We need an energy-returning prosthetic foot, in the class that dealers list as carbon feet. It's passive, with leaf springs inside a soft cover. The limb workshops our dealers serve want one for active below-knee wearers up to 120 kg. Start with a left foot, size 25 (250 mm), about 1,000 a year. It has to take 1.5 times body weight on the heel and 195 N m about the ankle at push-off, and last 3 million loading cycles, as in ISO 10328's main structural test. It'll see rain and sweat. Wearers like sandals, so the cover needs toes and a skin colour.

On top goes the standard male pyramid for modular receivers: faces undercut 15°, 16 mm across at the top, 12 mm above a dome of 25 mm radius. Sole to pyramid top can't exceed 120 mm, or we lose wearers with long stumps. Under full load I want at least 8° toes-down at heel strike and 10° toes-up at push-off, and it should follow a cross slope of 8°. Receivers correct only 7°, and some wearers have a knee that won't straighten, so the fitter must also be able to set the ankle on the foot itself, from upright to 15° forward. Covers last about a year, so swapping one mustn't take tools.

Aim for 600 g complete and a works cost under €220. If the two pull apart, cost wins, but tell me by how much we miss. We have CNC mills and lathes, grinding, sheet metal, welding, 3D printing and a small rubber press. Firms nearby do composites, casting, injection moulding, heat treatment and plating.

## Design

## What the wearer's weight does

Places are measured from the back of the heel (x) and up from the sole (z). The axle, settled below, lies at x 70.

- **Heel strike:** 1.5 × 120 × 9.81 = 1,766 N. It lands about 48 mm behind the axle and gives 1,766 × 0.048 = 85 N m.
- **Push-off:** 195 N m. With the forefoot's support centred 117 mm ahead of the axle, the ground pushes with 195 / 0.117 = 1,670 N.
- **Setting:** 15° is twice what a receiver corrects, so the foot needs its own adjustment.

## An ankle that rocks and can be set

| Option | At the brief's limits | Verdict |
|---|---|---|
| Pyramid block bolted rigidly to the spring | lightest, but only the receiver's 7° of setting | fails the 15° |
| Rigid block on a clamped, tiltable joint | 195 N m at a 10 mm radius is 19.5 kN to hold by friction | too much clamping for this room |
| Block rocking on an axle between two rubber stops on screws | 195 N m at 28 mm is 7.0 kN, in plain compression | chosen |

The heel post, M8 × 1, stands on a rubber bumper behind the axle. The stop screw, M16 × 1.5, carries a rubber buffer 28 mm ahead of it. Seven turns of the post and 7¼ of the stop move the block through 18°, from leaning forward to upright. Rubber is the stop both ways.

The axle lies 23.5 mm above the toe spring, so the fork's eyes, 10.5 mm in radius, clear the keel's 10 mm base by 3 mm. That puts it 54 mm above the sole and the pyramid's top at 102 mm upright; leaning, its rear edge rises to 107 mm.

## Leaves: cost against grams

| Leaf material | Mass of both leaves | What it asks |
|---|---|---|
| Carbon and epoxy | about 80 g less than aluminium at equal thickness | a mould for each leaf, hand lay-up, a cure |
| Spring steel of equal stiffness | about 340 g | thin leaves, rust protection |
| Aluminium 7075-T6 | about 175 g | plate and a milling program |

Cost wins by the brief, so the leaves are aluminium. It yields at about 500 MPa and bears about 250 MPa from zero to peak for 3 million cycles. That fatigue limit sets the thicknesses; anodising lowers it, by how much must be measured.

**Toe spring.** It is 46 mm wide. Under the buffer it carries 1,670 N × 96 mm = 160 N m. At 9.1 mm thick its section modulus is 46 × 9.1² / 6 = 635 mm³, so it sees 252 MPa; with the ground at the toe tip, 1,283 N × 131 mm = 168 N m make that 265 MPa, over the limit. A leaf that breaks at push-off brings the wearer down, so it must be thicker from here to the split; 11 mm under the buffer gives 168,000 / (46 × 11² / 6) = 181 MPa. That also takes flex from the forefoot and its halves, so thickness and flex have to be worked out together. At the keel the buffer's couple cancels most of the moment: 56 N m remain at the front edge of its foot, and 56,000 / (46 × 6.3² / 6) = 184 MPa. Heel strike has still to be worked out there. The tip tapers to 2.2 mm.

**Heel spring.** It is clamped under the toe spring, with a firm rubber wedge between their rear ends that passes about half the heel load to the bumper. The leaf carries 883 N × 40 mm = 35 N m. Between its bolt holes that is 35,300 / ((42 − 2 × 6.6) × 5.7² / 6) = 226 MPa.

## Cross slopes

A second axle would add height and mass. Splitting the toe spring does the job: each half has its own pad, 21.5 mm apart, and 8° needs only 3 mm between them. The split ends in a 20 × 8 mm oval eye, which keeps a sharp notch out of the bent leaf. With the ground at the toe tip, the nominal stress beside it is 1,283 × 85 / (38 × 8.85² / 6) = 220 MPa. The oval raises that, so the leaf must be thicker here too.

## What each movement needs and gets

| Movement | Load | Carried by |
|---|---|---|
| Toes down | 85 N m | bumper, 85 / 0.0263 = 3.2 kN at the forward setting, where its lever is shortest |
| Toes up | 195 N m | buffer, 7.0 kN on 491 mm² = 14 MPa |
| Forefoot bending | 1,670 N at the pads | toe spring |
| Pivot | 7.0 kN less 1.3 kN of leg load with the ground at the toe tip = 5.7 kN; with up to 3 kN along the leaf (estimated), 6.4 kN | axle, two bushes, keel |

**Axle.** It is 12 mm with an 8.5 mm bore. Half the load over 7.8 mm, from bush to cheek, bends it to about 200 MPa. The bushes see 6,400 / (2 × 12 × 8) = 33 MPa.

**Bumper.** The cap squeezes it by 3 mm leaning and 4.6 mm upright. Five degrees toes-up lifts the post by 2.5 mm at most, so with a new bumper the cap can't rattle; how much preload the rubber loses as it sets is to be tested.

**Pyramid.** The neck under a receiver is where such adapters crack, so this is hardened steel. Its square foot sits in the dome against twist, a 13 mm shrunk spigot takes the set screws' push, and a central M6 bolt takes their pull.

## How the pieces are made at 1,000 a year

Nothing here repays die-casting tools. Metal comes from bar and plate, rubber from simple moulds and sheet.

| Piece | Material | Process and what it asks |
|---|---|---|
| Toe spring, heel spring | aluminium 7075-T6 | faces milled from the flanks, so the profile is constant across the width; anodised |
| Keel | aluminium 7075-T6 | milled from both flanks, anodised |
| Ankle block | aluminium 7075-T6 | milled in five set-ups; fork and hollows open downward |
| Stop screw, bumper cap | aluminium 7075-T6 | turned; anodised, the cap hard anodised |
| Axle, heel post | stainless 420 | turned, tempered tough; axle journal ground |
| Pyramid | stainless 420 | turned, faces milled, hardened, spigot ground, polished |
| Shell | rubber | poured over the sole bed; its skin strips off the core |
| Sole bed | rubber | cast |
| Heel wedge, bumper | natural rubber, 90 and 80 Shore A | pressed |
| Two sole pads | chloroprene rubber | die-cut |
| Front buffer | rubber sheet, 90 Shore A | die-cut |

**Bought:** the low-head M6 × 35 centre bolt, two M6 × 22 keel bolts, an M5 × 10 axle screw with washer, a thin M8 × 1 nut, a brass-tipped M4 set screw and two flanged PTFE-lined bushes. There are no cables or hoses.

## A cover that comes off by hand

The toe spring's tip enters a slot in the sole bed, and the heel spring snaps under a lip inside the heel. The slot's end wall, with 0.3 mm of play, keeps the heel there. The skin is only 2.5 mm thick, because the bed bears the load.

## Assembly and service

1. Glue the pads to the toe spring and the wedge to the heel spring. Press the bushes into the keel.
2. Bolt both leaves to the keel from below, with threadlocker. Set bumper and greased cap on the tail.
3. Warm the block, press in the pyramid and fit the centre bolt with a torque wrench. Run the lock nut onto the post and screw the post in, then add the stop screw with its glued buffer, and the lock screw.
4. Lower the block over the keel and fit axle, washer and screw.
5. Set the pitch and lock both screws. Push the module into the shell toes first and press the heel down.

Changing the pitch means taking the cover off. The bumper is held by a peg and can be changed.

## Check against the brief

| Target | Verdict |
|---|---|
| 250 mm foot, toes, skin colour | met |
| Energy-returning, in the dealers' carbon class | not shown: the energy return must be measured, and you have yet to say whether dealers can list aluminium leaves there |
| 120 mm height | met: 107 mm at the pyramid's highest edge, block leaning; that leaves 13 mm for raising the axle over a thicker buffer |
| Standard pyramid | 15° and 12 mm above the dome met; the faces' planes are 16 mm apart at the top, but the round band there is 17.5 mm and must be tried in the receivers |
| Setting to 15° forward | range met with the 7 mm buffer, 18°; with a thicker one it depends on the higher axle. The rated load there is to be tested |
| 120 kg, heel and push-off loads | to be tested with the thicker toe spring; 226 and, at 9.1 mm, 265 MPa in the leaves, against a yield of 500 |
| 3 million cycles | missed: at 9.1 mm the toe spring is over its limit under the buffer, and how thick it can be and still flex has to be worked out. The heel spring has barely a tenth before the notch effect of its bolt holes, and only if the wedge really takes half the load, which must be measured; its thickness has to be worked out with both. So has the stress in the pyramid's neck, and the buffer's life at 14 MPa is to be tested |
| 8° toes-down | to be tested; estimated at 10° |
| 10° toes-up | missed on the pads: about 8° estimated, 3.4° from the buffer and the rest from the leaf. The buffer must be thicker, to give the missing 2° and what a stiffer leaf takes away; at the forward setting the 7 mm one already presses on the leaf, so the axle must sit higher to make room, and the bumper's preload has to be worked out with it |
| 8° cross slope | movement allows 10°; flex and life to be tested with the thicker halves |
| 600 g | missed by about 90 g: about 690 g summed over the pieces, to which the thicker toe spring and a taller keel will add; carbon leaves would win back about 80 g, if the costing allows them |
| Cover without tools | to be tested; it snaps on without fasteners, but the effort is unknown |
| Rain and sweat | to be tested; the collar is open, so all metal is stainless, brass, plated or anodised |
| €220 | not costed, which must be done before release; served by plate leaves, simple rubber moulds and standard fasteners |

The weak spots follow from the choices. Aluminium leaves are heavier than laminate. The full push-off load on one half of the forefoot is estimated to stay under yield but exceeds the fatigue limit; on the very tip it may reach yield. A broken half can also cause a fall, so the halves must be thicker too; how much has to be worked out for these two loads, and it costs grams and flex. At the forward end of the setting the buffer meets the leaf 18° off square and bears on its edge, so the rated load there needs its own test. The centre bolt's life depends on its tightening. If it breaks, the pyramid can pull out, so its torque has to be worked out and the joint tested for 3 million cycles at the lowest torque allowed.

The model that follows still has the thinner toe spring and the 7 mm buffer with its lower axle, the heel spring has no proven life, and the centre bolt has no proven torque yet. All four hold up the release: a break in either leaf or the bolt can make the wearer fall, and without a thicker buffer the foot misses your 10° toes-up. The costing and the stress in the pyramid's neck must be worked out before release too.

design.py (build123d, millimetres) builds the pieces and their assembly, and ends with product, the parts list, where each made piece names the folder of its shop programs. Its other words: bodies: what moves as one, the first standing still; joins: how the copies of a body hold; joints: a tree, each at 0 in the pose drawn; after: joints that move first; holds_by: the pair that keeps a setting, or hand, or load; lifted: off the floor for this move; followers: pushed along until they touch; springs: their two ends; order: each copy with the way it comes from, and how far; show: about six seconds of the product at work; flexes: a piece that bends as the hinge; bends: pressed aside as the other moves; part_of: the larger machine; in_place: wound, tied or threaded where it sits; limbs: a latch, tab or flap that bends as part of its piece; carries: the load of its use; yearly: how many are made in a year; spec: the ratings, loads, sizes and flows of such a product; turn: leaves its place by turning; drives: what moves each axis; tolerances: datums, sizes and fits that matter, by piece. Part 1 of 2:

FILE: design.py
"""Passive carbon prosthetic foot, size 25, left: a pyramid on a rocking ankle block, two split leaf springs and a soft shell with toes.
x runs from the heel to the toes, +y is the outer side, the sole stands on z = 0."""

import functools
import math
from bisect import bisect

from build123d import *


# ---- Shell
FOOT_L = 250
# Sections from heel to toe: x, inner side, outer side, sole, top, height of the widest line, its fall to the outer side,
# hollow beside the big toe's ridge, how far crest and sole lean outward, fullness above and below the widest line
SKIN = [
    (0, -32, 32, 0, 98, 25, 0, 0, 0.3, -0.2, 1.6, 2.8),
    (30, -34, 36, 0, 103, 24, 0, 0, 0.4, -0.2, 1.7, 2.9),
    (60, -34, 37, 1, 110, 24, 0, 0, 0.0, 0.0, 2.3, 2.9),
    (85, -33, 38, 1, 89, 24, 0, 0, -0.2, 0.3, 2.5, 2.7),
    (110, -33, 41, 1, 72, 22, 0, 0, -0.5, 0.4, 2.2, 2.7),
    (140, -34, 45, 1, 54, 18, 0, 2, -0.6, 0.2, 2.0, 3.0),
    (170, -31, 50, 0, 39, 15, 0, 4, -0.6, 0.0, 2.1, 3.3),
    (200, -25, 53, 1, 32, 15, -2, 2, -0.6, -0.1, 2.3, 3.2),
    (225, -20, 53, 4, 28, 17, -4, 0, -0.6, -0.4, 2.6, 2.8),
    (250, -18, 52, 7, 28, 18, -5, 0, -0.6, -0.6, 2.6, 2.6),
]
HEEL_PLAN, HEEL_ROUND, HEEL_LEAN = 36, 22, 10  # length of the heel's round end in plan and at the sole; forward lean of its back, degrees
TOES = [(0.33, 250, 6), (0.55, 244, 3), (0.73, 233, 3), (0.87, 220, 3), (1, 204, 7)]  # share of the width at its outer side, x of its tip, notch behind the next tip
TOE_ROUND, TOE_FLANK = 13, 72  # length of a toe's round tip; angle at which two toes meet
TOE_FAN_X, GROOVE_X, GROOVE_SHARE = 110, 178, 0.42  # the toe line starts to slant; grooves start; their depth as a share of the toe's upper half
NAILS = [(238, -7, 13, 12), (235, 13, 9, 8), (225, 27, 8, 7), (213, 38, 7, 6), (198, 47, 6, 5)]  # x, y, length, width
NAIL_DEEP, NAIL_FROM_Z = 0.5, 15
WALL, TOE_SOLID = 2.5, 20  # the skin strips off a one-piece core; the sole bed in it bears the load
RIB_XS, RIB_T, RIB_H, RIB_FOOT_Z = range(126, 170, 14), 2.5, 3, 20  # ribs make the instep as stiff as a wall of 4
COLLAR = [(5, -5, 7), (8, -15, 7), (17, -24, 7), (32, -30, 7), (47, -34, 7), (62, -36, 7), (76, -34, 7), (88, -28, 7), (98, -17, 7), (101, -5, 7),
          (98, 8, 7), (91, 19, 6), (84, 26, 4.5), (72, 32, 6), (54, 35, 7), (32, 34, 7), (19, 23, 7), (9, 8, 7)]  # x, y of its edge, and the rim's width there
RIM = [(-20, 69), (20, 69), (48, 67.5), (62, 68), (84, 74), (104, 77), (140, 78)]  # x, z of the rim's top face
RIM_FALL = 0.03  # toward the outer side
RIM_T = 5
COLLAR_X, COLLAR_FROM_Z, COLLAR_ENDS = 55, 25, (100, 150)  # middle of the opening; the skin starts to rise toward the collar; it runs out over the instep
FLARE, FLARE_H, FLARE_ENDS_X = 3, 2, 125  # under the rim the skin sweeps out to a crisp edge, which blends into the instep
TAB_X, TAB_Y, TAB_W, TAB_T, DIMPLE_D, DIMPLE_DEEP = 89, -2, 12, 2.5, 7, 0.6
LIP_X, LIP_Z, LIP_T = 15, 13, 5.5  # ledge that snaps over the heel spring

# ---- Sole bed: the skin is poured over it, and the two make a sole of 4 to 9
BED_Z, ARCH_Z, HEEL_BED_X, BALL_BED_X = 6.5, 5, 32, 168  # seat of the pads; lining of the arch; the heel's cushion ends; the ball's begins
SLOT_X, SLOT_Z = 213, 16.5  # the toe spring's tip enters a slot, whose end keeps the heel under the lip
BED_PLAY = 0.3

# ---- Leaf springs
LEAF_MATERIAL = "aluminium 7075-T6"
SEAT_X, SEAT_Z, SLOPE = 64, 31, 15  # the keel's seat on the toe spring, and its fall toward the toes
SEAT = Pos(SEAT_X, 0, SEAT_Z) * Rot(0, SLOPE, 0)
TAIL_X, TAIL_T = 16, 3
TOE_SPRING_T, TOE_SIDES = 6.3, (-21, 25)  # at the keel; y of its flanks
TOE_SEAT_AT = (-15, 8)  # along the slope: both faces are parallel here; ahead, the leaf is as thick as the moment asks
TOE_KNEE_X, TOE_KNEE_R = 110, 40  # the slope ends
TOE_TOP = [(137, 18.5, 50), (156, 14.9, 80), (183, 12.4, 100), (202, 11.2, 40), (222, 15.7, 0)]  # x, z, radius; it stays thick past the split's eye
TOE_UNDER = [(98, 10.5, 90), (172, 8.5, 200), (202, 8.5, 40), (222, 13.5, 0)]
# The leaves' ends are cut square to the seat. Corners from the inner flank to the outer: along the slope, y, radius
TAIL_PLAN = [(-47.5, TOE_SIDES[0], 12), (-47.5, TOE_SIDES[1], 12)]
TOE_PLAN = [(112, TOE_SIDES[0], 100), (155, -9, 8), (155, TOE_SIDES[1], 14)]
SPLIT_W, TOE_SPLIT, HEEL_SPLIT = 3, [(75, 4), (160, 4)], [(-28, 0), (-55, 0)]
SPLIT_EYE_L, SPLIT_EYE_W = 20, 8  # the toe's split ends in a long oval, from which no crack starts
HEEL_SPRING_T, HEEL_SIDES = 5.7, (-21, 21)
HEEL_CREST_AT, HEEL_CREST_R, HEEL_END_AT = -15, 16, 8  # along the slope
HEEL_TOP = [(7, 13.1, 0), (22, 12, 22)]
HEEL_UNDER = [(7, 10.8, 0), (24, 9, 25)]
HEEL_TIP_PLAN = [(-48, side, 18) for side in HEEL_SIDES]
PAD_L, PAD_W, PAD_T, PAD_R = 20, 17, 2, 4  # one under each half of the toe spring
PADS = [(187, -6.5), (187, 15)]
WEDGE_X, WEDGE_L, WEDGE_W, WEDGE_WAIST = 19, 18, 30, 1.5

# ---- Keel, in the frame of its seat. Bumper and front stop bear on the toe spring, so the keel takes only the axle's force
KEEL_L, KEEL_W, KEEL_T, KEEL_EDGE = 13, 42, 10, 1
KEEL_FOOT_L, KEEL_FOOT_T, KEEL_WAIST_R = 17, 2.5, 10  # it spreads to a foot on which it can't rock
PIVOT_H, LUG_R, LUG_W = 23.5, 9.5, 23
KEEL_BOLT_Y, KEEL_BOLT_D, KEEL_BOLT_L, KEEL_HOLE_D = 15, 6, 22, 6.6  # ISO 7380
BUSH_D, BUSH_L, BUSH_FLANGE_D, BUSH_T = 14, 9, 20, 1
AXLE_D, AXLE_PLAY, AXLE_HEAD_D, AXLE_HEAD_T = 12, 0.03, 16, 2.5  # ground to f7 for the bushes
AXLE_RELIEF_D, AXLE_RELIEF_L, AXLE_SLOT_W, AXLE_SLOT_DEEP = 11.5, 1, 2, 1.2  # a screwdriver holds the axle while its screw is tightened
AXLE_BORE_D, AXLE_SCREW_D, AXLE_THREAD_L, AXLE_CLAMP = 8.5, 5, 8, 0.1
AXLE_WASHER_T, FORK_PLAY = 1, 0.1  # ISO 7093
LEAD_IN = 0.5

# ---- Ankle block, from the middle of the dome's base
# Two screws set the ankle's pitch: the heel post behind the axle and the stop screw ahead of it. At the forward end of their range the block leans by LEAN;
# with the shell off, the fitter runs the post in and the stop out until the pyramid stands as the wearer needs it, and locks both. At the other end it stands upright
LEAN = 18
BLOCK_W, BLOCK_FRONT, BLOCK_BACK, BACK_BOW, BACK_CORNER, BLOCK_EDGE = 38, 20.5, -32.5, 4.5, 7, 0.4
BEVEL_X, BEVEL_ANGLE = -28, 20
FLANK = [(BLOCK_BACK, -9, 7), (-16, -13, 40), (0.5, -18.5, 9)]  # x, z, radius: the underside sweeps from the rounded back into the cheeks
PIVOT_X, PIVOT_Z, EYE_R = 14.5, -29.5, 10.5
THROAT_X, THROAT_R, NOSE_FULL_X = 28, 20, 22  # from the axle: each cheek runs on as a rib under the nose, which keeps the block's full width so far
NOSE_ROOT_Z, BLOCK_FILLET, BROW_X, NOSE_R, NOSE_UNDER, NOSE_T, NOSE_EDGE = -9, 5.5, 18.5, 12.5, -2.2, 13, 4  # the nose is square to the stop screw
FORK_ROOF, FORK_BACK, FORK_FRONT, FORK_CORNER = -18.5, -24, 28, 4.2
HOLLOWS, HOLLOW_L, HOLLOW_CORNER = [(-24, 32, -2), (13, 24, -9.5)], 11, 5.2  # x, width, roof: pockets under the shelf's back and over the lug
NUT_SEAT_Z, NUT_SEAT_W, NUT_ROOM_X, NUT_RAMP_X = -16, 14, 4, -24  # the lock nut sits on a pad, free for a spanner
BOSS_X, BOSS_Z, BOSS_W, BOSS_R, BOSS_ROOT_R = 1, -20, 10, 4, 3.2  # a boss carries the centre bolt's thread on under the spigot; the spanner's jaws pass on both sides
DOME_R, DOME_D, DOME_H, DOME_SKIRT, DOME_BLEND = 25, 36, 7, 1, 0.5  # seat of a standard modular pyramid receiver

# ---- Heel post and bumper
POST_X, POST_D, POST_PITCH = -12, 8, 1
POST_FOOT_Z, POST_TOP_Z, POST_TURNS, POST_TURN = -32.5, -9.5, 7, 8  # run right out; so many turns in, it suits the upright block
POST_THREAD_TOP, POST_HOLE_TOP = -1, 0.5
POST_FLANGE_D, POST_FLANGE_T, POST_AF, POST_HEX_H, POST_NECK_D, POST_NECK_L = 15.5, 1, 13, 4.5, 6.6, 1.5
BALL_R, LOCK_NUT_H = 10, 4  # the post's foot is a ball; the nut is ISO 8675
BUMPER_D, CROWN_D, CROWN_R = 32, 19, 18  # cap and bumper make one dome: its foot, its top, and the radius of its shoulder
CAP_T, CAP_DISH_D = 4, 16.5
CAP_CONE_D, CAP_TIP_D, CAP_CONE_H, CAP_HOLE_D = 19, 9, 3, 5  # the cone centres the cap on the bumper, the hole holds silicone grease
# The cap presses the bumper's ridge down by 3 when the block leans and by 4.6 when it is upright; toes up, the post lifts by 2.5 at most, so the cap is never slack.
# The rated heel strike, 85 N m, squeezes the bumper by a third with 3 kN
BUMPER_PRELOAD, RIDGE_D, RIDGE_W, BUMPER_CORE_L, PEG_D, PEG_L = 3, 19, 1.5, 10, 10, 4  # a peg holds the bumper in the toe spring's tail, so that it can be changed

# ---- Front stop, from the axle: a screw in the block's nose, whose buffer stands square on the toe spring when the block is upright
STOP_X, STOP_D, STOP_PITCH, STOP_TURNS, STOP_L = 28, 16, 1.5, 7.25, 20  # run right in; so many turns out, it holds the block upright
STOP_HEAD_D, STOP_BACK_D, STOP_HEAD_T, STOP_RIM_T, STOP_RECESS, STOP_GAP = 27, 21, 3.8, 1.8, 0.5, 0.5
STOP_BORE_D, STOP_BORE_L = 10, 15  # the stem is hollow above its neck
STOP_ROOM_D, STOP_ROOM_R = 28, 2  # the head's room between the nose's ribs
STOP_NECK_D, STOP_NECK_L, STOP_SLOT_W, STOP_SLOT_DEEP = 13.7, 2.5, 2, 1.5  # the thread's relief is fully round
BUFFER_D, BUFFER_T = 25, 7  # the rated moment squeezes it by a quarter
LOCK_SCREW_D, LOCK_SCREW_L, LOCK_SCREW_KEY, LOCK_TIP_D, LOCK_TIP_L = 4, 6, 2, 2, 1  # its brass tip locks the stop screw's thread

# ---- Pyramid: standard male modular adapter, faces undercut 15 degrees; heights from its seat in the dome
PYRAMID_H, PYRAMID_D, PYRAMID_AF, PYRAMID_ANGLE, PYRAMID_EDGE = 15.5, 17.5, 16, 15, 0.3
BAND_H, BAND_R, NECK_R = 2.6, 1, 3  # a full round band crowns the faces; the radii that run them out under the band and into the foot
FOOT_AF, FOOT_CORNER, FOOT_T, FOOT_SUNK, FOOT_PLAY = 18, 4.5, 3.5, 3.5, 0.1  # the square foot is sunk flush in the dome, which clocks it
FLANGE_D, FLANGE_T, FLANGE_FILLET = 22, 3, 2  # the round from which the foot is cut; its corners follow the dome down
# The receiver bears on the dome; the spigot takes the push of its set screws, and the bolt their pull. The spigot is longer than it is wide, so that the pyramid doesn't rock and bend the bolt
SPIGOT_D, SPIGOT_L, SPIGOT_TIGHT, SPIGOT_RELIEF_R, SPIGOT_RELIEF, SPIGOT_ROOM = 13, 14, 0.03, 1, 0.2, 0.5  # ground, and shrunk into an H6 bore
BOLT_D, BOLT_RECESS_D = 6, 10.5
BOLT_L, BOLT_THREAD_L, BOLT_HOLE_D, BOLT_HEAD_H = 35, 18, 6.6, 4  # a low head leaves the wall whole where the receiver's set screws bear

# ---- Movement, degrees
TOES_DOWN, TOES_UP = 15, 5  # the ankle rocks so far about its setting, with rubber as the stop both ways; the rated loads give 10 and 3
BALL_X, BALL_Z, TOE_BEND = 175, 11, 10
SIDE_ROLL = 10  # one half of the toe spring bends further than the other
USER_KG, HEEL_STRIKE, PUSH_OFF_NM = 120, 1.5, 195  # rating: the user, the load on the heel in body weights, the moment at the ankle

PIVOT = SEAT * Pos(0, 0, PIVOT_H)
ANKLE = Pos(PIVOT.position) * Rot(0, LEAN, 0) * Pos(-PIVOT_X, 0, -PIVOT_Z)
NOSE = Pos(PIVOT_X, 0, PIVOT_Z) * Rot(0, SLOPE, 0)
STOP = ANKLE * NOSE * Pos(STOP_X, 0, NOSE_UNDER - STOP_GAP)
LOCK_SCREW = NOSE * Pos(STOP_X, STOP_D / 2, NOSE_UNDER + NOSE_T / 2) * Rot(-90, 0, 0)
POST = ANKLE * Pos(POST_X, 0, POST_FOOT_Z)
BALL_UP = math.sqrt(BALL_R**2 - (POST_FLANGE_D / 2) ** 2)
CAP_BALL_Z = CAP_T + math.sqrt(BALL_R**2 - (CAP_DISH_D / 2) ** 2)
BALL = POST * Pos(0, 0, BALL_UP)
BUMPER = SEAT * Pos((SEAT.inverse() * BALL).position.X, 0)
BUMPER_H = (SEAT.inverse() * BALL).position.Z - CAP_BALL_Z
KEEL_BOLTS = [(0, side * KEEL_BOLT_Y) for side in (-1, 1)]
KEEL_HOLES = [SEAT * Pos(x, y) for x, y in KEEL_BOLTS]
LEAVES_T = TOE_SPRING_T + HEEL_SPRING_T
FORK_W = LUG_W + 2 * (BUSH_T + FORK_PLAY)
AXLE_L = BLOCK_W - AXLE_CLAMP
DOME_CENTRE_Z = DOME_SKIRT - math.sqrt(DOME_R**2 - (DOME_D / 2) ** 2)
FOOT_Z = DOME_H - FOOT_SUNK
BORE_FLOOR = FOOT_Z - SPIGOT_L - SPIGOT_ROOM
POST_L = POST_TOP_Z - POST_FOOT_Z
POST_HEX_TOP = POST_FLANGE_T + POST_HEX_H
FLIP = Rot(180, 0, 0)
UP = (Align.CENTER, Align.CENTER, Align.MIN)
DOWN = (Align.CENTER, Align.CENTER, Align.MAX)


def tan(degrees):
    return math.tan(math.radians(degrees))


def in_side_view(frame, x, z):
    """x, z of a place that is given in a tilted frame."""
    place = (frame * Pos(x, 0, z)).position
    return place.X, place.Z


def on_slope(along, under=0):
    """x, z of a place along the toe spring's slope, so far under its top face."""
    return in_side_view(SEAT, along, -under)


def slope_z(x, under=0):
    return SEAT_Z - (x - SEAT_X) * tan(SLOPE) - under / math.cos(math.radians(SLOPE))


def outline(corners):
    """A face through corners (u, v, radius)."""
    face = Face(Wire.make_polygon([c[:2] for c in corners]))
    face = face if face.normal_at().Z > 0 else -face
    for u, v, radius in corners:
        if radius:
            face = face.fillet_2d(radius, [face.vertices().sort_by_distance((u, v, 0))[0]])
    return face


def tangent(point, centre, radius, side):
    """Where a line from the point touches the circle."""
    reach = Vector(*point) - Vector(*centre)
    touch = Vector(*centre) + reach.normalized().rotate(Axis.Z, side * math.degrees(math.acos(radius / reach.length))) * radius
    return touch.X, touch.Y


# ---- The shell's skin
def ease(start, end, x):
    t = min(max((x - start) / (end - start), 0), 1)
    return t * t * (3 - 2 * t)


def quarter_round(t):
    return math.sqrt(1 - (1 - min(t, 1)) ** 2)


def between(rows, x):
    """The row at x, on smooth curves through the given rows."""
    k = min(max(bisect([row[0] for row in rows], x) - 1, 0), len(rows) - 2)
    before, a, b, after = rows[max(k - 1, 0)], rows[k], rows[k + 1], rows[min(k + 2, len(rows) - 1)]
    step, t = b[0] - a[0], (x - a[0]) / (b[0] - a[0])
    return [p + (q - p) * t * t * (3 - 2 * t) + step * t * (1 - t) * ((1 - t) * (q - o) / (b[0] - before[0]) - t * (r - p) / (after[0] - a[0]))
            for o, p, q, r in zip(before[1:], a[1:], b[1:], after[1:])]


@functools.cache
def toe_lines(sculpted):
    """The skin's lengthwise lines as they cross the toes: angle round the section, how far the line through the toe tips lies back there,
    how far the toe's own outline lies behind that, and how deep in a groove the line runs (0 to 1). The room inside has no single toes."""
    lean, full = SKIN[-1][8], SKIN[-1][10]
    sides = [-1, *(2 * toe[0] - 1 for toe in TOES)]
    tips = [(-1, 0), *(((a + b) / 2, FOOT_L - toe[1]) for a, b, toe in zip(sides, sides[1:], TOES)), (1, FOOT_L - TOES[-1][1] + 5)]
    notches = [FOOT_L - 0.8 * TOE_ROUND, *(beside[1] - toe[2] for toe, beside in zip(TOES, [*TOES[1:], TOES[-1]]))]
    lines = []
    for k, (_, tip, _) in enumerate(TOES):
        for way in (-1, 1):
            free, drop = (k, way) in ((0, -1), (len(TOES) - 1, 1)), tip - notches[k + (way > 0)]
            reach, count = (math.pi / 2, 6 if k else 10) if free else (math.radians(TOE_FLANK), 5 if k else 8)
            count = count if sculpted else count // 2
            for j in range(count, 0, -1) if way < 0 else range(count + free):
                across, side = math.sin(reach * j / count) / math.sin(reach), (1 - math.cos(reach * j / count)) / (1 - math.cos(reach))
                v = (sides[k] + sides[k + 1] + way * across * (sides[k + 1] - sides[k])) / 2
                u = max(min((2 * v - lean) / (1 + math.sqrt(1 + lean * lean - 2 * lean * v)), 1), -1)
                turn = math.atan2((1 - abs(u) ** full) ** (1 / full), -u)
                line, blunt = between(tips, v)[0], drop if free else min(drop, TOE_ROUND / 2)
                own = FOOT_L - tip + blunt * side + (drop - blunt) * side**3 - line
                lines.append((turn, line, own, 0 if free else side) if sculpted else (turn, line, max(own, 0) * free, 0))
    return lines


def section(x, wall):
    """Points on the upper and the lower half of the section at x, each from the inner to the outer side. With a wall: of the room inside."""
    y0, y1, z0, z1, mid, fall, hollow, crest, arch, full_top, full_sole = between(SKIN, x)
    grooves, forefoot = GROOVE_SHARE * ease(GROOVE_X, FOOT_L - 8, x), ease(60, GROOVE_X, x)
    if wall:
        y0, y1, z0, z1 = y0 + wall, y1 - wall, z0 + wall, z1 - wall * math.hypot(1, between(SKIN, x + 1)[3] - z1)
        z1, z0 = z1 - (z1 - mid) * grooves, z0 + (mid - z0) * grooves / 4
    end = FOOT_L - TOE_SOLID * bool(wall)
    wide, low = quarter_round((x - wall) / (HEEL_PLAN - wall)), quarter_round((x - wall) / (HEEL_ROUND - wall))
    thick, tip = quarter_round((end - x) / (TOE_ROUND - 2 * wall)), max(1 - (end - x) / (1.7 * TOE_ROUND), 0) ** 1.4
    lines, halves = toe_lines(not wall), []
    for high, dip, lean, full, grooved in ((z1 - mid, hollow, crest, full_top, grooves), ((z0 - mid) * low, 0, arch, full_sole, grooves * 0.7 * ease(FOOT_L - 35, FOOT_L, x))):
        points = []
        for k, (turn, line, own, groove) in enumerate(lines):
            even = math.pi * k / (len(lines) - 1)
            turn = even + (turn - even) * forefoot if 0 < k < len(lines) - 1 else even
            reach = (abs(math.cos(turn)) ** full + abs(math.sin(turn)) ** full) ** (-1 / full)
            u, h = -reach * math.cos(turn), reach * math.sin(turn)
            v = u + lean * (1 - u * u) / 2
            z = mid + fall * v + (high - dip * (1 - v * v) ** 4) * h * thick * (1 - grooved * groove)
            back = line * ease(TOE_FAN_X, FOOT_L, x) + own * tip - (z - mid) * tan(HEEL_LEAN) * (1 - ease(0, 70, x))
            points.append((x - back, (y0 + y1) / 2 + (y1 - y0) / 2 * wide * v, z))
        halves.append(points)
    return halves


def stations(wall):
    """x of the lofted sections, closer together round the heel and the toe tips."""
    end, tip = FOOT_L - TOE_SOLID * bool(wall), TOE_ROUND - 2 * wall
    heel = [wall + (HEEL_PLAN - wall) * (1 - math.cos(math.radians(a))) for a in range(2, 91, 8)]
    toe = [end - tip * (1 - math.cos(math.radians(a))) for a in (90, 73, 57, 42, 28, 15, 3)]
    return heel + [heel[-1] + (toe[0] - heel[-1]) * k / 34 for k in range(1, 34)] + toe


def rim_z(x, y):
    return between(RIM, x)[0] - RIM_FALL * y


def polar(x, y):
    """Bearing and distance from the middle of the opening."""
    return math.degrees(math.atan2(y, x - COLLAR_X)), math.hypot(x - COLLAR_X, y)


def all_round(points):
    """An outline in plan as rows of bearing and distance."""
    return sorted((bearing + turn, far) for bearing, far in (polar(x, y) for x, y in points) for turn in (-360, 0, 360))


@functools.cache
def collar_rows():
    """Bearing, distance of the plain foot's skin at the rim's height, and how far the collar's edge lies outside it."""
    level = []
    for station in (0.1, 0.5, *range(1, COLLAR_ENDS[1], 2)):
        top = [(Vector(x, y), z - rim_z(x, y)) for x, y, z in section(station, 0)[0]]
        level += [tuple(a + (b - a) * (under / (under - over)))[:2] for (a, under), (b, over) in zip(top, top[1:]) if under * over < 0]
    edge = Edge.make_spline([(x, y) for x, y, _ in COLLAR], periodic=True)
    plain, collar = all_round(level), all_round(tuple(edge @ (k / 72))[:2] for k in range(72))
    return [(bearing, far := between(plain, bearing)[0], between(collar, bearing)[0] - far) for bearing in range(-195, 196, 15)]


def toward_collar(x, y, z, flared):
    """A point of the plain foot, drawn out so that the skin rises to the collar in one sweep."""
    bearing, far = polar(x, y)
    plain, gap = between(collar_rows(), bearing)
    rim = rim_z(x, y)
    rise = ease(COLLAR_FROM_Z, rim + RIM_T, z) / ease(COLLAR_FROM_Z, rim + RIM_T, rim)
    flare = FLARE * (1 - ease(COLLAR_X, FLARE_ENDS_X, x))
    out = ((gap - flare) * rise + flared * flare * (1 + math.tanh((z - rim) / (2 * FLARE_H)))) * (1 - ease(*COLLAR_ENDS, x)) / max(far, plain)
    return x + (x - COLLAR_X) * out, y + y * out, z


@functools.cache
def foot_body(wall=0.0):
    """The foot as one loft, up past the collar. With a wall: the room inside."""
    sections = [[Edge.make_spline([toward_collar(*point, not wall) for point in half], parameters=list(range(len(half)))) for half in section(x, wall)] for x in stations(wall)]
    sides = Shell.make_loft([Wire(halves) for halves in sections]).faces()
    heel = [Face.make_surface_from_curves(half.trim(0, 0.5), half.trim(0.5, 1).reversed()) for half in sections[0]]
    return Solid(Shell([*sides, *heel, Face.make_surface_from_curves(*sections[-1])])).fix()


def opening_points():
    """The rim's inner edge in plan."""
    ways = [(Vector(*b[:2]) - Vector(*a[:2])).normalized() for a, b in zip(COLLAR[-1:] + COLLAR, COLLAR[1:] + COLLAR[:1])]
    return [(x - way.Y * width, y + way.X * width) for (x, y, width), way in zip(COLLAR, ways)]


def above_rim(drop=0):
    """All that lies over the rim's face, lowered by drop."""
    side = 80
    with BuildSketch(Plane.XZ.offset(side)) as profile:
        with BuildLine():
            edge = Spline([(x, rim_z(x, -side) - drop) for x in range(RIM[0][0], RIM[-1][0] + 1, 10)])
            Polyline(edge @ 1, (RIM[-1][0], 150), (RIM[0][0], 150), edge @ 0)
        make_face()
    return Solid.extrude(profile.sketch.face(), (0, 2 * side, -2 * side * RIM_FALL))


@functools.cache
def shell_outside():
    with BuildPart() as nails:
        with BuildSketch(Plane.XY.offset(NAIL_FROM_Z)):
            for x, y, length, width in NAILS:
                with Locations((x, y)):
                    RectangleRounded(length, width, 0.4 * width)
        extrude(amount=SEAT_Z)
        add(Pos(0, 0, -NAIL_DEEP) * foot_body(), mode=Mode.SUBTRACT)
    with BuildPart() as outside:
        add(foot_body())
        add(nails.part, mode=Mode.SUBTRACT)
        add(above_rim(), mode=Mode.SUBTRACT)
        with Locations((dimple := TAB_X + DIMPLE_D / 2 + 1.5, TAB_Y, rim_z(dimple, TAB_Y) - DIMPLE_DEEP)):
            Cylinder(DIMPLE_D / 2, RIM_T, align=UP, mode=Mode.SUBTRACT)
    return outside.part


def leaf_pocket(profile, plan):
    """The room of a leaf in its bed."""
    with BuildPart() as pocket:
        with BuildSketch(Plane.XZ):
            add(profile)
        extrude(amount=FOOT_L / 4, both=True)
        with BuildSketch(Plane(SEAT)):
            add(plan)
            offset(amount=BED_PLAY)
        extrude(amount=2 * SEAT_Z, both=True, mode=Mode.INTERSECT)
    return pocket.part


@functools.cache
def shell_room():
    """The hollow that takes the sole bed and the springs, with its mouth."""
    with BuildPart() as ribs:
        with Locations([(x, 0, RIB_FOOT_Z) for x in RIB_XS]):
            Box(RIB_T, FOOT_L, RIM[0][1], align=UP)
        add(foot_body(WALL + RIB_H), mode=Mode.SUBTRACT)
    with BuildPart() as tab:
        with BuildSketch():
            with Locations((TAB_X + TAB_W / 2, TAB_Y)):
                RectangleRounded(TAB_W, TAB_W, 1.5)
        extrude(amount=FOOT_L / 2)
        add(above_rim(TAB_T), mode=Mode.INTERSECT)
    with BuildPart() as room:
        add(foot_body(WALL))
        add(ribs.part, mode=Mode.SUBTRACT)
        add(above_rim(RIM_T), mode=Mode.SUBTRACT)
        with BuildSketch(Plane.XY.offset(RIM[0][1] - 2 * RIM_T)):
            with BuildLine():
                Spline(opening_points(), periodic=True)
            make_face()
        extrude(amount=6 * RIM_T, dir=(0, 0, 1))
        add(tab.part, mode=Mode.SUBTRACT)
        with BuildSketch(Plane.XZ):  # heel lip with its lead-in
            Polygon((-5, LIP_Z), (LIP_X, LIP_Z), (LIP_X, LIP_Z + 2), (LIP_X - 5, LIP_Z + LIP_T), (-5, LIP_Z + LIP_T), align=None)
        extrude(amount=FOOT_L / 4, both=True, mode=Mode.SUBTRACT)
    return room.part


def under_bed():
    """All that lies under the sole bed's face. It cushions the heel spring, lines the arch, seats the pads, and takes the toe spring's tip in a slot."""
    floor, knee, tip = BED_Z + PAD_T / 2, TOE_UNDER[-2][:2], TOE_UNDER[-1][:2]
    heel_under = [*HEEL_UNDER, (*on_slope(HEEL_CREST_AT + 1, LEAVES_T), 0)]
    heel = leaf_pocket(outline([*heel_under, (HEEL_UNDER[0][0], heel_under[-1][1], 0)]), heel_plan())
    slot = leaf_pocket(outline([(*knee, 0), (*tip, 0), (tip[0], SLOT_Z, 0), (knee[0], SLOT_Z, 0)]), toe_plan())
    mouth = SLOT_X, knee[1] + (tip[1] - knee[1]) * (SLOT_X - knee[0]) / (tip[0] - knee[0])
    with BuildPart() as under:
        with BuildSketch(Plane.XZ):
            Polygon((-5, 0), (FOOT_L, 0), (FOOT_L, RIM[0][1]), (SLOT_X, RIM[0][1]), mouth, knee, (knee[0] - PAD_T, floor), (BALL_BED_X, floor), (BALL_BED_X - LIP_T, ARCH_Z),
                    (HEEL_BED_X + LIP_T, ARCH_Z), (HEEL_BED_X, LIP_Z), (-5, LIP_Z), align=None)
        extrude(amount=FOOT_L / 4, both=True)
        add([heel, slot], mode=Mode.SUBTRACT)
        with BuildSketch(Plane.XY.offset(BED_Z)):
            with Locations(PADS):
                RectangleRounded(PAD_L + 2 * BED_PLAY, PAD_W + 2 * BED_PLAY, PAD_R + BED_PLAY)
        extrude(amount=PAD_T, mode=Mode.SUBTRACT)
    return under.part


def make_sole_bed():
    inside, under = foot_body(WALL), under_bed()
    with BuildPart() as bed:
        add(inside)
        add(under, mode=Mode.INTERSECT)
    return bed.part


def make_shell():
    outside, room = shell_outside(), shell_room()
    with BuildPart() as shell:
        add(outside)
        add(room, mode=Mode.SUBTRACT)
    return shell.part


# ---- Springs
def toe_profile():
    return outline([(TAIL_X, slope_z(TAIL_X), 0), (TOE_KNEE_X, slope_z(TOE_KNEE_X), TOE_KNEE_R), *TOE_TOP, *TOE_UNDER[::-1],
                    *((*on_slope(along, TOE_SPRING_T), 20) for along in TOE_SEAT_AT[::-1]), (TAIL_X, slope_z(TAIL_X, TAIL_T), 0)])


def heel_profile():
    return outline([*HEEL_TOP, (*on_slope(HEEL_CREST_AT, TOE_SPRING_T), HEEL_CREST_R), (*on_slope(HEEL_END_AT, TOE_SPRING_T), 1), (*on_slope(HEEL_END_AT, LEAVES_T), 1),
                    (*on_slope(HEEL_CREST_AT + 1, LEAVES_T), HEEL_CREST_R - HEEL_SPRING_T), *HEEL_UNDER[::-1]])


def toe_plan():
    return outline([*TOE_PLAN, *TAIL_PLAN[::-1]])


def heel_plan():
    return outline([*HEEL_TIP_PLAN, *((2 * HEEL_END_AT, side, 0) for side in HEEL_SIDES[::-1])])


def split_leaf(profile, plan, split_ends):
    """A leaf from its side profile and its plan, with the split between its halves."""
    a, b = (Vector(*end) for end in split_ends)
    with BuildPart() as leaf:
        with BuildSketch(Plane.XZ):
            add(profile)
        extrude(amount=FOOT_L / 4, both=True)
        with BuildSketch(Plane(SEAT)):
            add(plan)
            SlotCenterPoint((a + b) / 2, b, SPLIT_W, mode=Mode.SUBTRACT)
        extrude(amount=2 * SEAT_Z, both=True, mode=Mode.INTERSECT)
    return leaf.part


def make_toe_spring():
    leaf = split_leaf(toe_profile(), toe_plan(), TOE_SPLIT)
    with BuildPart() as spring:
        add(leaf)
        with BuildSketch(Plane(SEAT).offset(-SEAT_Z)):
            with Locations(TOE_SPLIT[0]):
                Ellipse(SPLIT_EYE_L / 2, SPLIT_EYE_W / 2)
        extrude(amount=2 * SEAT_Z, mode=Mode.SUBTRACT)
        with Locations(KEEL_HOLES):
            Hole(KEEL_HOLE_D / 2)
        with Locations(BUMPER):
            Hole(PEG_D / 2)
    return spring.part


def make_heel_spring():
    leaf = split_leaf(heel_profile(), heel_plan(), HEEL_SPLIT)
    with BuildPart() as spring:
        add(leaf)
        with Locations(KEEL_HOLES):
            Hole(KEEL_HOLE_D / 2)
    return spring.part


def make_heel_wedge():
    """Firm block between the springs' rear ends, which leads half of the heel's load straight to the bumper."""
    leaves = toe_profile(), heel_profile()
    back, front = WEDGE_X, WEDGE_X + WEDGE_L
    low, high = HEEL_UNDER[0][1], slope_z(front, TAIL_T / 2)
    with BuildPart() as wedge:
        with BuildSketch(Plane.XZ) as section:
            with BuildLine():
                Line((back, low), (front, low))
                SagittaArc((front, low), (front, high), WEDGE_WAIST)
                Line((front, high), (back, slope_z(back, TAIL_T / 2)))
                SagittaArc((back, slope_z(back, TAIL_T / 2)), (back, low), WEDGE_WAIST)
            make_face()
            add(leaves, mode=Mode.SUBTRACT)
        extrude(section.faces().sort_by(SortBy.AREA)[-1].located(Location(Plane.XZ)), amount=WEDGE_W / 2, both=True)
    return wedge.part


def make_sole_pad():
    with BuildPart() as pad:
        with BuildSketch():
            RectangleRounded(PAD_L, PAD_W, PAD_R)
        extrude(amount=PAD_T)
    return pad.part


# ---- Keel
def keel_profile():
    back, front = (tangent((side * KEEL_L / 2, KEEL_T), (0, PIVOT_H), LUG_R, side) for side in (-1, 1))
    flank = [(KEEL_FOOT_L / 2, 0), (KEEL_FOOT_L / 2, KEEL_FOOT_T), (KEEL_L / 2, KEEL_T)]
    with BuildSketch() as profile:
        with BuildLine():
            Polyline(back, *((-x, z) for x, z in flank[::-1]), *flank, front)
            ThreePointArc(front, (0, PIVOT_H + LUG_R), back)
        make_face()
        fillet(profile.vertices().group_by(Axis.Y)[2], KEEL_WAIST_R)
        fillet(profile.vertices().group_by(Axis.Y)[0], KEEL_EDGE)
    return profile.sketch.face()


def make_keel():
    profile = keel_profile()
    with BuildPart() as keel:
        with BuildSketch(Plane.XZ):
            add(profile)
        extrude(amount=KEEL_W / 2, both=True)
        with Locations([(0, side * (LUG_W + KEEL_W) / 2, KEEL_T) for side in (-1, 1)]):
            Box(2 * KEEL_L, KEEL_W, 2 * PIVOT_H, align=UP, mode=Mode.SUBTRACT)
        with Locations(KEEL_BOLTS):
            Hole(KEEL_BOLT_D / 2)
        for side in (-1, 1):  # H7 seat of the two bushes, chamfered for the bend of their flanges
            with Locations(Plane((0, side * LUG_W / 2, PIVOT_H), z_dir=(0, side, 0))):
                CounterSinkHole(BUSH_D / 2, BUSH_D / 2 + BUSH_T, LUG_W, 90)
    return keel.part


def make_axle():
    with BuildPart() as axle:
        Cylinder(AXLE_HEAD_D / 2, AXLE_HEAD_T, align=DOWN)
        Cylinder((AXLE_D - AXLE_PLAY) / 2, AXLE_L, align=UP)
        rims = axle.edges().filter_by(GeomType.CIRCLE).sort_by(Axis.Z)
        chamfer([rims[0], rims[-1]], LEAD_IN)
        with BuildSketch():
            Circle(AXLE_HEAD_D / 2)
            Circle(AXLE_RELIEF_D / 2, mode=Mode.SUBTRACT)
        extrude(amount=AXLE_RELIEF_L, mode=Mode.SUBTRACT)
        with Locations((0, 0, AXLE_SLOT_DEEP - AXLE_HEAD_T)):
            Box(2 * AXLE_HEAD_D, AXLE_SLOT_W, AXLE_HEAD_T, align=DOWN, mode=Mode.SUBTRACT)
        with Locations(Pos(0, 0, -AXLE_HEAD_T) * FLIP):
            CounterBoreHole(AXLE_SCREW_D / 2, AXLE_BORE_D / 2, AXLE_HEAD_T + AXLE_L - AXLE_THREAD_L)
    return axle.part


# ---- Ankle
def block_profile(top=0, pad=False):
    """The block from the side, with or without the pad for the lock nut and the boss; top leaves stock over its upper face."""
    tip, upper = STOP_X + NOSE_R, NOSE_UNDER + NOSE_T
    throat, brow = in_side_view(NOSE, THROAT_X, NOSE_UNDER), in_side_view(NOSE, BROW_X, upper)
    back, front = tangent(FLANK[-1][:2], (PIVOT_X, PIVOT_Z), EYE_R, 1), tangent(throat, (PIVOT_X, PIVOT_Z), EYE_R, -1)
    nose = [in_side_view(NOSE, x, z) for x, z in ((tip, NOSE_UNDER), (tip, upper - NOSE_EDGE), (tip - NOSE_EDGE, upper))]
    root = (BLOCK_FRONT, NOSE_ROOT_Z)
    bevel = [(BEVEL_X + top / tan(BEVEL_ANGLE), top), (BLOCK_BACK, (BLOCK_BACK - BEVEL_X) * tan(BEVEL_ANGLE))]
    (x0, z0, _), (x1, z1, _), (x2, z2, sweep) = FLANK
    ramp = [(NUT_RAMP_X, z0 + (z1 - z0) * (NUT_RAMP_X - x0) / (x1 - x0), BLOCK_FILLET), (POST_X - NUT_SEAT_W / 2, NUT_SEAT_Z, 1)]
    low = BOSS_Z - 2
    under = [FLANK[0], *ramp, (x2 + (back[0] - x2) * (low - z2) / (back[1] - z2), low, sweep)] if pad else FLANK
    with BuildSketch() as profile:
        with BuildLine():
            Polyline(front, throat, *nose, brow, root, (BLOCK_FRONT, top), *bevel, *(corner[:2] for corner in under), back)
            RadiusArc(back, front, -EYE_R)
        make_face()
        for x, z, radius in (*under, (*throat, THROAT_R), (*brow, BLOCK_FILLET), (*root, BLOCK_FILLET)):
            fillet(profile.vertices().sort_by_distance((x, z))[0], radius)
    return profile.sketch.face()


def block_plan():
    half, front = BLOCK_W / 2, 2 * STOP_X
    with BuildSketch() as plan:
        with BuildLine():
            Polyline((BLOCK_BACK + BACK_BOW, -half), (front, -half), (front, half), (BLOCK_BACK + BACK_BOW, half))
            ThreePointArc((BLOCK_BACK + BACK_BOW, half), (BLOCK_BACK + 0.1, 0), (BLOCK_BACK + BACK_BOW, -half))
        make_face()
        fillet(plan.vertices().group_by(Axis.X)[0], BACK_CORNER)
    return plan.sketch.face()


def nose_plan():
    """Seen along the stop screw, the nose narrows from the cheeks to a round end."""
    root, free = NOSE_FULL_X, BLOCK_W / 2 + 1
    left, right = (tangent((root, side * free), (STOP_X, 0), NOSE_R - 0.1, -side) for side in (1, -1))
    with BuildSketch() as plan:
        with BuildLine():
            Polyline(left, (root, free), (-2 * STOP_X, free), (-2 * STOP_X, -free), (root, -free), right)
            ThreePointArc(right, (STOP_X + NOSE_R - 0.1, 0), left)
        make_face()
    return plan.sketch.face()


def nut_room():
    """Seen from below, the lock nut's room reaches round both sides of the centre bolt's boss."""
    half = [(FORK_BACK, FORK_W / 2, FORK_CORNER), (NUT_ROOM_X, FORK_W / 2, FORK_CORNER), (NUT_ROOM_X, BOSS_W / 2, BOSS_ROOT_R), (BOSS_X - BOSS_W / 2, BOSS_W / 2, BOSS_R)]
    return outline([(x, side * y, radius) for side in (-1, 1) for x, y, radius in half[::-side]])


def make_ankle_block():
    profile, padded, plan, nose, room = block_profile(), block_profile(pad=True), block_plan(), nose_plan(), nut_room()
    with BuildPart() as recess:
        Cylinder(STOP_ROOM_D / 2, EYE_R, align=DOWN)
        fillet(recess.edges().sort_by(Axis.Z)[-1], STOP_ROOM_R)
    with BuildPart() as block:
        with BuildSketch(Plane.XZ):
            add(profile)
        extrude(amount=BLOCK_W / 2, both=True)
        chamfer([e for e in block.faces().sort_by(Axis.Z)[-1].edges() if e.center().X > BEVEL_X + 1], BLOCK_EDGE)
        with BuildSketch(Plane.XZ):  # pad of the lock nut
            add(padded)
            with Locations((NUT_RAMP_X - 2, NUT_SEAT_Z / 2)):
                Rectangle(NUT_ROOM_X - NUT_RAMP_X, -NUT_SEAT_Z, align=(Align.MIN, Align.MAX), mode=Mode.INTERSECT)
        extrude(amount=NUT_SEAT_W / 2, both=True)
        with BuildSketch():
            add(plan)
        extrude(amount=2 * PIVOT_Z, both=True, mode=Mode.INTERSECT)
        with BuildSketch(Plane(NOSE)):
            add(nose)
        extrude(amount=2 * PIVOT_Z, both=True, mode=Mode.INTERSECT)
        with BuildSketch(Plane.XZ):
            with Locations((0, DOME_CENTRE_Z)):
                Circle(DOME_R)
            Rectangle(DOME_D / 2, DOME_H, align=Align.MIN, mode=Mode.INTERSECT)
        revolve()
        fillet(block.edges().filter_by(GeomType.CIRCLE).filter_by(lambda edge: abs(edge.radius - DOME_D / 2) < 0.01).group_by(Axis.Z)[0], DOME_BLEND)
        with BuildSketch(Plane.XY.offset(FOOT_Z)):
            RectangleRounded(FOOT_AF + FOOT_PLAY, FOOT_AF + FOOT_PLAY, FOOT_CORNER)
        extrude(amount=DOME_H, mode=Mode.SUBTRACT)
        with Locations((0, 0, FOOT_Z)):  # H6 bore of the pyramid
            CounterSinkHole(SPIGOT_D / 2, SPIGOT_D / 2 + LEAD_IN, FOOT_Z - BORE_FLOOR, 90)
        with BuildSketch(Plane.XY.offset(FORK_ROOF)):  # fork over the keel's lug, round the centre bolt's boss
            with Locations((FORK_FRONT, 0)):
                RectangleRounded(FORK_FRONT - FORK_BACK, FORK_W, FORK_CORNER, align=(Align.MAX, Align.CENTER))
        extrude(amount=PIVOT_Z, mode=Mode.SUBTRACT)
        with BuildSketch(Plane.XY.offset(BOSS_Z)):
            with Locations((BOSS_X, 0)):
                RectangleRounded(BOSS_W, BOSS_W, BOSS_R)
        extrude(amount=NUT_SEAT_Z - BOSS_Z)
        with BuildSketch(Plane.XY.offset(NUT_SEAT_Z)):  # room for the lock nut
            add(room)
        extrude(amount=PIVOT_Z, mode=Mode.SUBTRACT)
        with Locations((0, 0, BORE_FLOOR)):
            Hole(BOLT_D / 2, BORE_FLOOR - BOSS_Z)
        for x, width, roof in HOLLOWS:
            with BuildSketch(Plane.XY.offset(roof)):
                with Locations((x, 0)):
                    RectangleRounded(HOLLOW_L, width, HOLLOW_CORNER)
            extrude(amount=PIVOT_Z, mode=Mode.SUBTRACT)
        add(recess.part.moved(NOSE * Pos(STOP_X, 0, NOSE_UNDER)), mode=Mode.SUBTRACT)
        with Locations((POST_X, 0, POST_HOLE_TOP)):
            Cylinder(POST_D / 2, -PIVOT_Z, align=DOWN, mode=Mode.SUBTRACT)
        with Locations(NOSE * Pos(STOP_X, 0)):  # threads of the stop screw and of its lock
            Hole(STOP_D / 2)
        with Locations(LOCK_SCREW):
            Hole(LOCK_SCREW_D / 2, STOP_D / 2)
            Cylinder(LOCK_SCREW_D / 2, BLOCK_W / 2, align=UP, mode=Mode.SUBTRACT)
        for side in (-1, 1):  # H7 bore of the axle
            with Locations(Plane((PIVOT_X, side * BLOCK_W / 2, PIVOT_Z), z_dir=(0, side, 0))):
                CounterSinkHole(AXLE_D / 2, AXLE_D / 2 + LEAD_IN, BLOCK_W / 2, 90)
    return block.part


FACE = Pos(PYRAMID_AF / 2, 0, PYRAMID_H) * Rot(0, 90 + PYRAMID_ANGLE, 0)  # one face of the pyramid: x runs down it from the top, z out of it


def face_span():
    """Where a face begins and ends along itself, with the radii that run it out under the band and into the foot."""
    band, foot = ((FACE.inverse() * Pos(x, 0, z)).position for x, z in ((PYRAMID_D / 2, PYRAMID_H - BAND_H), (FOOT_AF / 2, FOOT_T)))
    return band.X, foot.X


def make_pyramid():
    top, foot = face_span()
    with BuildPart() as pyramid:
        with BuildSketch(Plane.XZ) as blank:
            add(outline([(0, 0, 0), (FLANGE_D / 2, 0, 0), (FLANGE_D / 2, FLANGE_T, 0), (PYRAMID_D / 2, FLANGE_T, FLANGE_FILLET), (PYRAMID_D / 2, PYRAMID_H, 0), (0, PYRAMID_H, 0)]))
            chamfer(blank.vertices().group_by(Axis.Y)[-1].sort_by(Axis.X)[-1], PYRAMID_EDGE)
        revolve()
        with BuildSketch():
            RectangleRounded(FOOT_AF, FOOT_AF, FOOT_CORNER)
        extrude(amount=PYRAMID_H, mode=Mode.INTERSECT)
        for turn in range(0, 360, 90):
            with BuildSketch(Plane(Rot(0, 0, turn) * FACE * Rot(90, 0, 0))):
                add(outline([(top, 0, BAND_R), (foot, 0, NECK_R), (foot, FOOT_AF / 2, 0), (top, FOOT_AF / 2, 0)]))
            extrude(amount=FOOT_AF, both=True, mode=Mode.SUBTRACT)
        with BuildSketch(Plane.XZ) as spigot:  # with a round relief at its root
            Rectangle((SPIGOT_D + SPIGOT_TIGHT) / 2, SPIGOT_L, align=(Align.MIN, Align.MAX))
            chamfer(spigot.vertices().group_by(Axis.Y)[0].sort_by(Axis.X)[-1], LEAD_IN)
            with Locations((SPIGOT_D / 2, -SPIGOT_RELIEF_R / 2)):
                Rectangle(2 * SPIGOT_RELIEF_R, SPIGOT_RELIEF_R)
            with Locations((SPIGOT_D / 2 - SPIGOT_RELIEF + SPIGOT_RELIEF_R, -SPIGOT_RELIEF_R)):
                Circle(SPIGOT_RELIEF_R, mode=Mode.SUBTRACT)
            Rectangle(SPIGOT_D - 2 * SPIGOT_RELIEF + 2 * SPIGOT_RELIEF_R, 2 * SPIGOT_L, mode=Mode.INTERSECT)
        revolve()
        with Locations((0, 0, PYRAMID_H)):
            CounterBoreHole(BOLT_HOLE_D / 2, BOLT_RECESS_D / 2, BOLT_HEAD_H)
    return pyramid.part


def make_heel_post():
    with BuildPart() as post:
        with BuildSketch(Plane.XZ) as profile:
            with BuildLine():
                Polyline((POST_FLANGE_D / 2, 0), (POST_FLANGE_D / 2, POST_HEX_TOP - (POST_FLANGE_D - POST_AF) / 2), (POST_AF / 2, POST_HEX_TOP), (POST_NECK_D / 2, POST_HEX_TOP), (POST_NECK_D / 2, POST_HEX_TOP + POST_NECK_L),
                         (POST_D / 2, POST_HEX_TOP + POST_NECK_L), (POST_D / 2, POST_L), (0, POST_L), (0, BALL_UP - BALL_R))
                RadiusArc((0, BALL_UP - BALL_R), (POST_FLANGE_D / 2, 0), -BALL_R)
            make_face()
            chamfer(profile.vertices().group_by(Axis.Y)[-1].sort_by(Axis.X)[-1], 0.7 * POST_PITCH)
        revolve()
        with BuildSketch(Plane.XY.offset(POST_FLANGE_T)):
            Circle(POST_FLANGE_D)
            RegularPolygon(POST_AF / 2, 6, major_radius=False, mode=Mode.SUBTRACT)
        extrude(amount=POST_HEX_H + 1, mode=Mode.SUBTRACT)
    return post.part


def dome_r(under):
    """Radius of the dome that cap and bumper make, so far under its top."""
    centre = BUMPER_D / 2 - CROWN_R
    return centre + math.sqrt(CROWN_R**2 - (DOME_SHOULDER - under) ** 2)


DOME_SHOULDER = math.sqrt(CROWN_R**2 - (CROWN_D / 2 - BUMPER_D / 2 + CROWN_R) ** 2)


def make_bumper_cap():
    """The post's ball swivels in its greased dish, and it spreads the load over the whole bumper."""
    with BuildPart() as cap:
        with BuildSketch(Plane.XZ):
            with BuildLine():
                Polyline((CROWN_D / 2, CAP_T), (0, CAP_T), (0, -CAP_CONE_H), (CAP_TIP_D / 2, -CAP_CONE_H), (CAP_CONE_D / 2, 0), (dome_r(CAP_T), 0))
                RadiusArc((dome_r(CAP_T), 0), (CROWN_D / 2, CAP_T), -CROWN_R)
            make_face()
            with Locations((0, CAP_BALL_Z)):
                Circle(BALL_R, mode=Mode.SUBTRACT)
        revolve()
        Hole(CAP_HOLE_D / 2)
    return cap.part


def make_heel_bumper():
    """With its ridge at the free height: the cap presses that down by the preload."""
    core, shoulder = BUMPER_H - BUMPER_CORE_L, (BUMPER_D / 2, BUMPER_H + CAP_T - DOME_SHOULDER)
    with BuildPart() as bumper:
        with BuildSketch(Plane.XZ) as section:
            with BuildLine():
                Polyline((dome_r(CAP_T), BUMPER_H), (RIDGE_D / 2, BUMPER_H + BUMPER_PRELOAD), (RIDGE_D / 2 - RIDGE_W, BUMPER_H + BUMPER_PRELOAD), (CAP_TIP_D / 2, BUMPER_H - CAP_CONE_H), (CAP_TIP_D / 2, core),
                         (0, core), (0, -PEG_L), (PEG_D / 2, -PEG_L), (PEG_D / 2, 0), (BUMPER_D / 2, 0), shoulder)
                RadiusArc(shoulder, (dome_r(CAP_T), BUMPER_H), -CROWN_R)
            make_face()
            for corner, radius in (((CAP_TIP_D / 2, core), 3), ((PEG_D / 2, -PEG_L), 1)):
                fillet(section.vertices().sort_by_distance(corner)[0], radius)
        revolve()
    return bumper.part

def make_stop_screw():
    """From the back of its head, whose recess takes the front buffer."""
    face = -STOP_HEAD_T
    with BuildPart() as stop:
        with BuildSketch(Plane.XZ):
            Polygon((0, face + STOP_RECESS), (BUFFER_D / 2, face + STOP_RECESS), (BUFFER_D / 2, face), (STOP_HEAD_D / 2, face), (STOP_HEAD_D / 2, face + STOP_RIM_T), (STOP_BACK_D / 2, 0),
                    (STOP_D / 2, STOP_NECK_L / 2), (STOP_D / 2, STOP_L - 1), (STOP_D / 2 - 1, STOP_L), (0, STOP_L), align=None)
            with Locations((STOP_NECK_D / 2, 0)):
                SlotOverall(2 * STOP_NECK_L, STOP_NECK_L, align=Align.MIN, mode=Mode.SUBTRACT)
        revolve()
        with Locations((0, 0, STOP_L - STOP_SLOT_DEEP)):
            Box(STOP_HEAD_D, STOP_SLOT_W, STOP_L, align=UP, mode=Mode.SUBTRACT)
        with Locations((0, 0, STOP_L)):
            Hole(STOP_BORE_D / 2, STOP_BORE_L)
    return stop.part


def make_front_buffer():
    with BuildPart() as buffer:
        Cylinder(BUFFER_D / 2, BUFFER_T, align=UP)
    return buffer.part


# ---- Standard parts
def hex_socket(across, deep, top):
    with BuildPart() as socket:
        with BuildSketch(Plane.XY.offset(top)):
            RegularPolygon(across / 2, 6, major_radius=False)
        extrude(amount=-deep)
    return socket.part


def shank(d, length):
    with BuildPart() as rod:
        Cylinder(d / 2, length, align=DOWN)
        chamfer(rod.edges().sort_by(Axis.Z)[0], min(0.6, d / 10))
    return rod.part


def make_low_cap_screw(d, length, head_d, head_h, key):
    """DIN 6912, with the pilot hole under its socket"""
    parts = shank(d, length), hex_socket(key, 0.625 * head_h, head_h)
    with BuildPart() as screw:
        Cylinder(head_d / 2, head_h, align=UP)
        chamfer(screw.edges().sort_by(Axis.Z)[-1], 0.3)
        add(parts[0])
        add(parts[1], mode=Mode.SUBTRACT)
        with Locations((0, 0, head_h)):
            Hole(d / 4, 1.25 * head_h)
    return screw.part


def make_button_screw(d, length, head_d, head_h, key):
    """ISO 7380"""
    parts = shank(d, length), hex_socket(key, 0.6 * head_h, head_h)
    with BuildPart() as screw:
        with BuildSketch(Plane.XZ):
            with BuildLine():
                Polyline((0.6 * key, head_h), (0, head_h), (0, 0), (head_d / 2, 0), (head_d / 2, 0.15 * head_h))
                RadiusArc((head_d / 2, 0.15 * head_h), (0.6 * key, head_h), -0.6 * head_d)
            make_face()
        revolve()
        add(parts[0])
        add(parts[1], mode=Mode.SUBTRACT)
    return screw.part


def make_lock_screw():
    """Set screw with a brass tip, from the face of the tip"""
    socket = hex_socket(LOCK_SCREW_KEY, 2.5, LOCK_SCREW_L)
    with BuildPart() as screw:
        with Locations((0, 0, LOCK_TIP_L)):
            Cylinder(LOCK_SCREW_D / 2, LOCK_SCREW_L - LOCK_TIP_L, align=UP)
        chamfer(screw.edges().filter_by(GeomType.CIRCLE), 0.4)
        Cylinder(LOCK_TIP_D / 2, LOCK_TIP_L, align=UP)
        add(socket, mode=Mode.SUBTRACT)
    return screw.part


def make_nut(d, across, high):
    """ISO 8675"""
    with BuildPart() as nut:
        with BuildSketch():
            RegularPolygon(across / 2, 6, major_radius=False)
        extrude(amount=high)
        with BuildSketch(Plane.XZ):
            Polygon((0, 0), (across / 2, 0), (0.6 * across, 0.08 * across), (0.6 * across, high - 0.08 * across), (across / 2, high), (0, high), align=None)
        revolve(mode=Mode.INTERSECT)
        Hole(d / 2)
    return nut.part


def make_washer(hole, d, thick):
    """ISO 7093"""
    with BuildPart() as washer:
        Cylinder(d / 2, thick, align=UP)
        Hole(hole / 2)
    return washer.part


def make_bush():
    with BuildPart() as bush:
        Cylinder(BUSH_D / 2, BUSH_L - BUSH_T, align=DOWN)
        chamfer(bush.edges().sort_by(Axis.Z)[0], 0.3)
        Cylinder(BUSH_FLANGE_D / 2, BUSH_T, align=UP)
        Hole(AXLE_D / 2)
        fillet(bush.edges().filter_by(GeomType.CIRCLE).group_by(Axis.Z)[-1].sort_by(SortBy.RADIUS)[0], 0.9 * BUSH_T)
    return bush.part


if __name__ == "__main__":
    pad, bush = make_sole_pad(), make_bush()
    keel_bolt = make_button_screw(KEEL_BOLT_D, KEEL_BOLT_L, 10.5, 3.3, 4)
    along_axle = PIVOT * Rot(-90, 0, 0)
    assembly = Compound(children=[
        Location() * make_shell(),  # Shell-1
        Location() * make_sole_bed(),  # Sole bed-1
        Location() * make_toe_spring(),  # Toe spring-1
        Location() * make_heel_spring(),  # Heel spring-1
        Location() * make_heel_wedge(),  # Heel wedge-1
        *[Pos(x, y, BED_Z) * pad for x, y in PADS],  # Sole pad
        *[hole * Pos(0, 0, -LEAVES_T) * FLIP * keel_bolt for hole in KEEL_HOLES],  # Keel bolt
        SEAT * make_keel(),  # Keel-1
        *[PIVOT * Rot(side * 90, 0, 0) * Pos(0, 0, LUG_W / 2) * bush for side in (1, -1)],  # Bush
        BUMPER * make_heel_bumper(),  # Heel bumper-1
        BUMPER * Pos(0, 0, BUMPER_H) * make_bumper_cap(),  # Bumper cap-1
        ANKLE * make_ankle_block(),  # Ankle block-1
        along_axle * Pos(0, 0, -BLOCK_W / 2) * make_axle(),  # Axle-1
        along_axle * Pos(0, 0, BLOCK_W / 2) * make_washer(5.3, 15, AXLE_WASHER_T),  # Axle washer-1
        along_axle * Pos(0, 0, BLOCK_W / 2 + AXLE_WASHER_T) * make_button_screw(AXLE_SCREW_D, 10, 9.5, 2.75, 3),  # Axle screw-1
        ANKLE * Pos(0, 0, FOOT_Z) * make_pyramid(),  # Pyramid-1
        ANKLE * Pos(0, 0, FOOT_Z + PYRAMID_H - BOLT_HEAD_H) * make_low_cap_screw(BOLT_D, BOLT_L, 10, BOLT_HEAD_H, 5),  # Centre bolt-1
        POST * Rot(0, 0, POST_TURN) * make_heel_post(),  # Heel post-1
        ANKLE * Pos(POST_X, 0, NUT_SEAT_Z) * FLIP * make_nut(POST_D, 13, LOCK_NUT_H),  # Lock nut-1
        STOP * make_stop_screw(),  # Stop screw-1
        STOP * Pos(0, 0, STOP_RECESS - STOP_HEAD_T - BUFFER_T) * make_front_buffer(),  # Front buffer-1
        ANKLE * LOCK_SCREW * make_lock_screw(),  # Lock screw-1
    ])


def thread(d, pitch, start, end, male=False):
    return {"male": male, "d": d, "pitch": pitch, "from": list(start), "to": list(end)}


def at(place, x=0, y=0, z=0):
    """A point of that frame."""
    return list((place * Pos(x, y, z)).position)


def way(place, x, y, z):
    """A direction of that frame."""
    return list((place * Pos(x, y, z)).position - place.position)


OFF_SEAT, UNDER_SEAT, OFF_DOME, UNDER_DOME = (way(frame, 0, 0, side) for frame in (SEAT, ANKLE) for side in (1, -1))
POST_IN, STOP_OUT = 360 * POST_TURNS, 360 * STOP_TURNS
BALL_OF_FOOT = [BALL_X, 0, BALL_Z]
TOE_LIMB = {"box": [[BALL_X, -60, -5], [FOOT_L + 5, 70, 60]], "at": BALL_OF_FOOT, "axis": [0, -1, 0], "range": [0, TOE_BEND]}

product = {
    "name": "Carbon prosthetic foot",
    "yearly": 1000,
    "pieces": {
        "Shell": {"folder": "shell", "material": "rubber", "finish": "#dba588 rubber"},
        "Sole bed": {"folder": "sole_bed", "material": "rubber", "finish": "#dba588 rubber"},
        "Toe spring": {"folder": "toe_spring", "material": LEAF_MATERIAL, "finish": "#34343a anodised"},
        "Heel spring": {"folder": "heel_spring", "material": LEAF_MATERIAL, "finish": "#34343a anodised"},
        "Heel wedge": {"folder": "heel_wedge", "material": "rubber NR", "finish": "black rubber"},  # 90 Shore A
        "Sole pad": {"folder": "sole_pad", "material": "rubber CR", "finish": "black rubber"},
        "Keel": {"folder": "keel", "material": "aluminium 7075-T6", "finish": "#101218 anodised",
                 "threads": [thread(KEEL_BOLT_D, 1, (x, y, 0), (x, y, KEEL_T)) for x, y in KEEL_BOLTS]},
        "Heel bumper": {"folder": "heel_bumper", "material": "rubber NR", "finish": "#1b1b1e rubber"},  # 80 Shore A
        "Bumper cap": {"folder": "bumper_cap", "material": "aluminium 7075-T6", "finish": "#1b1b1e anodised"},
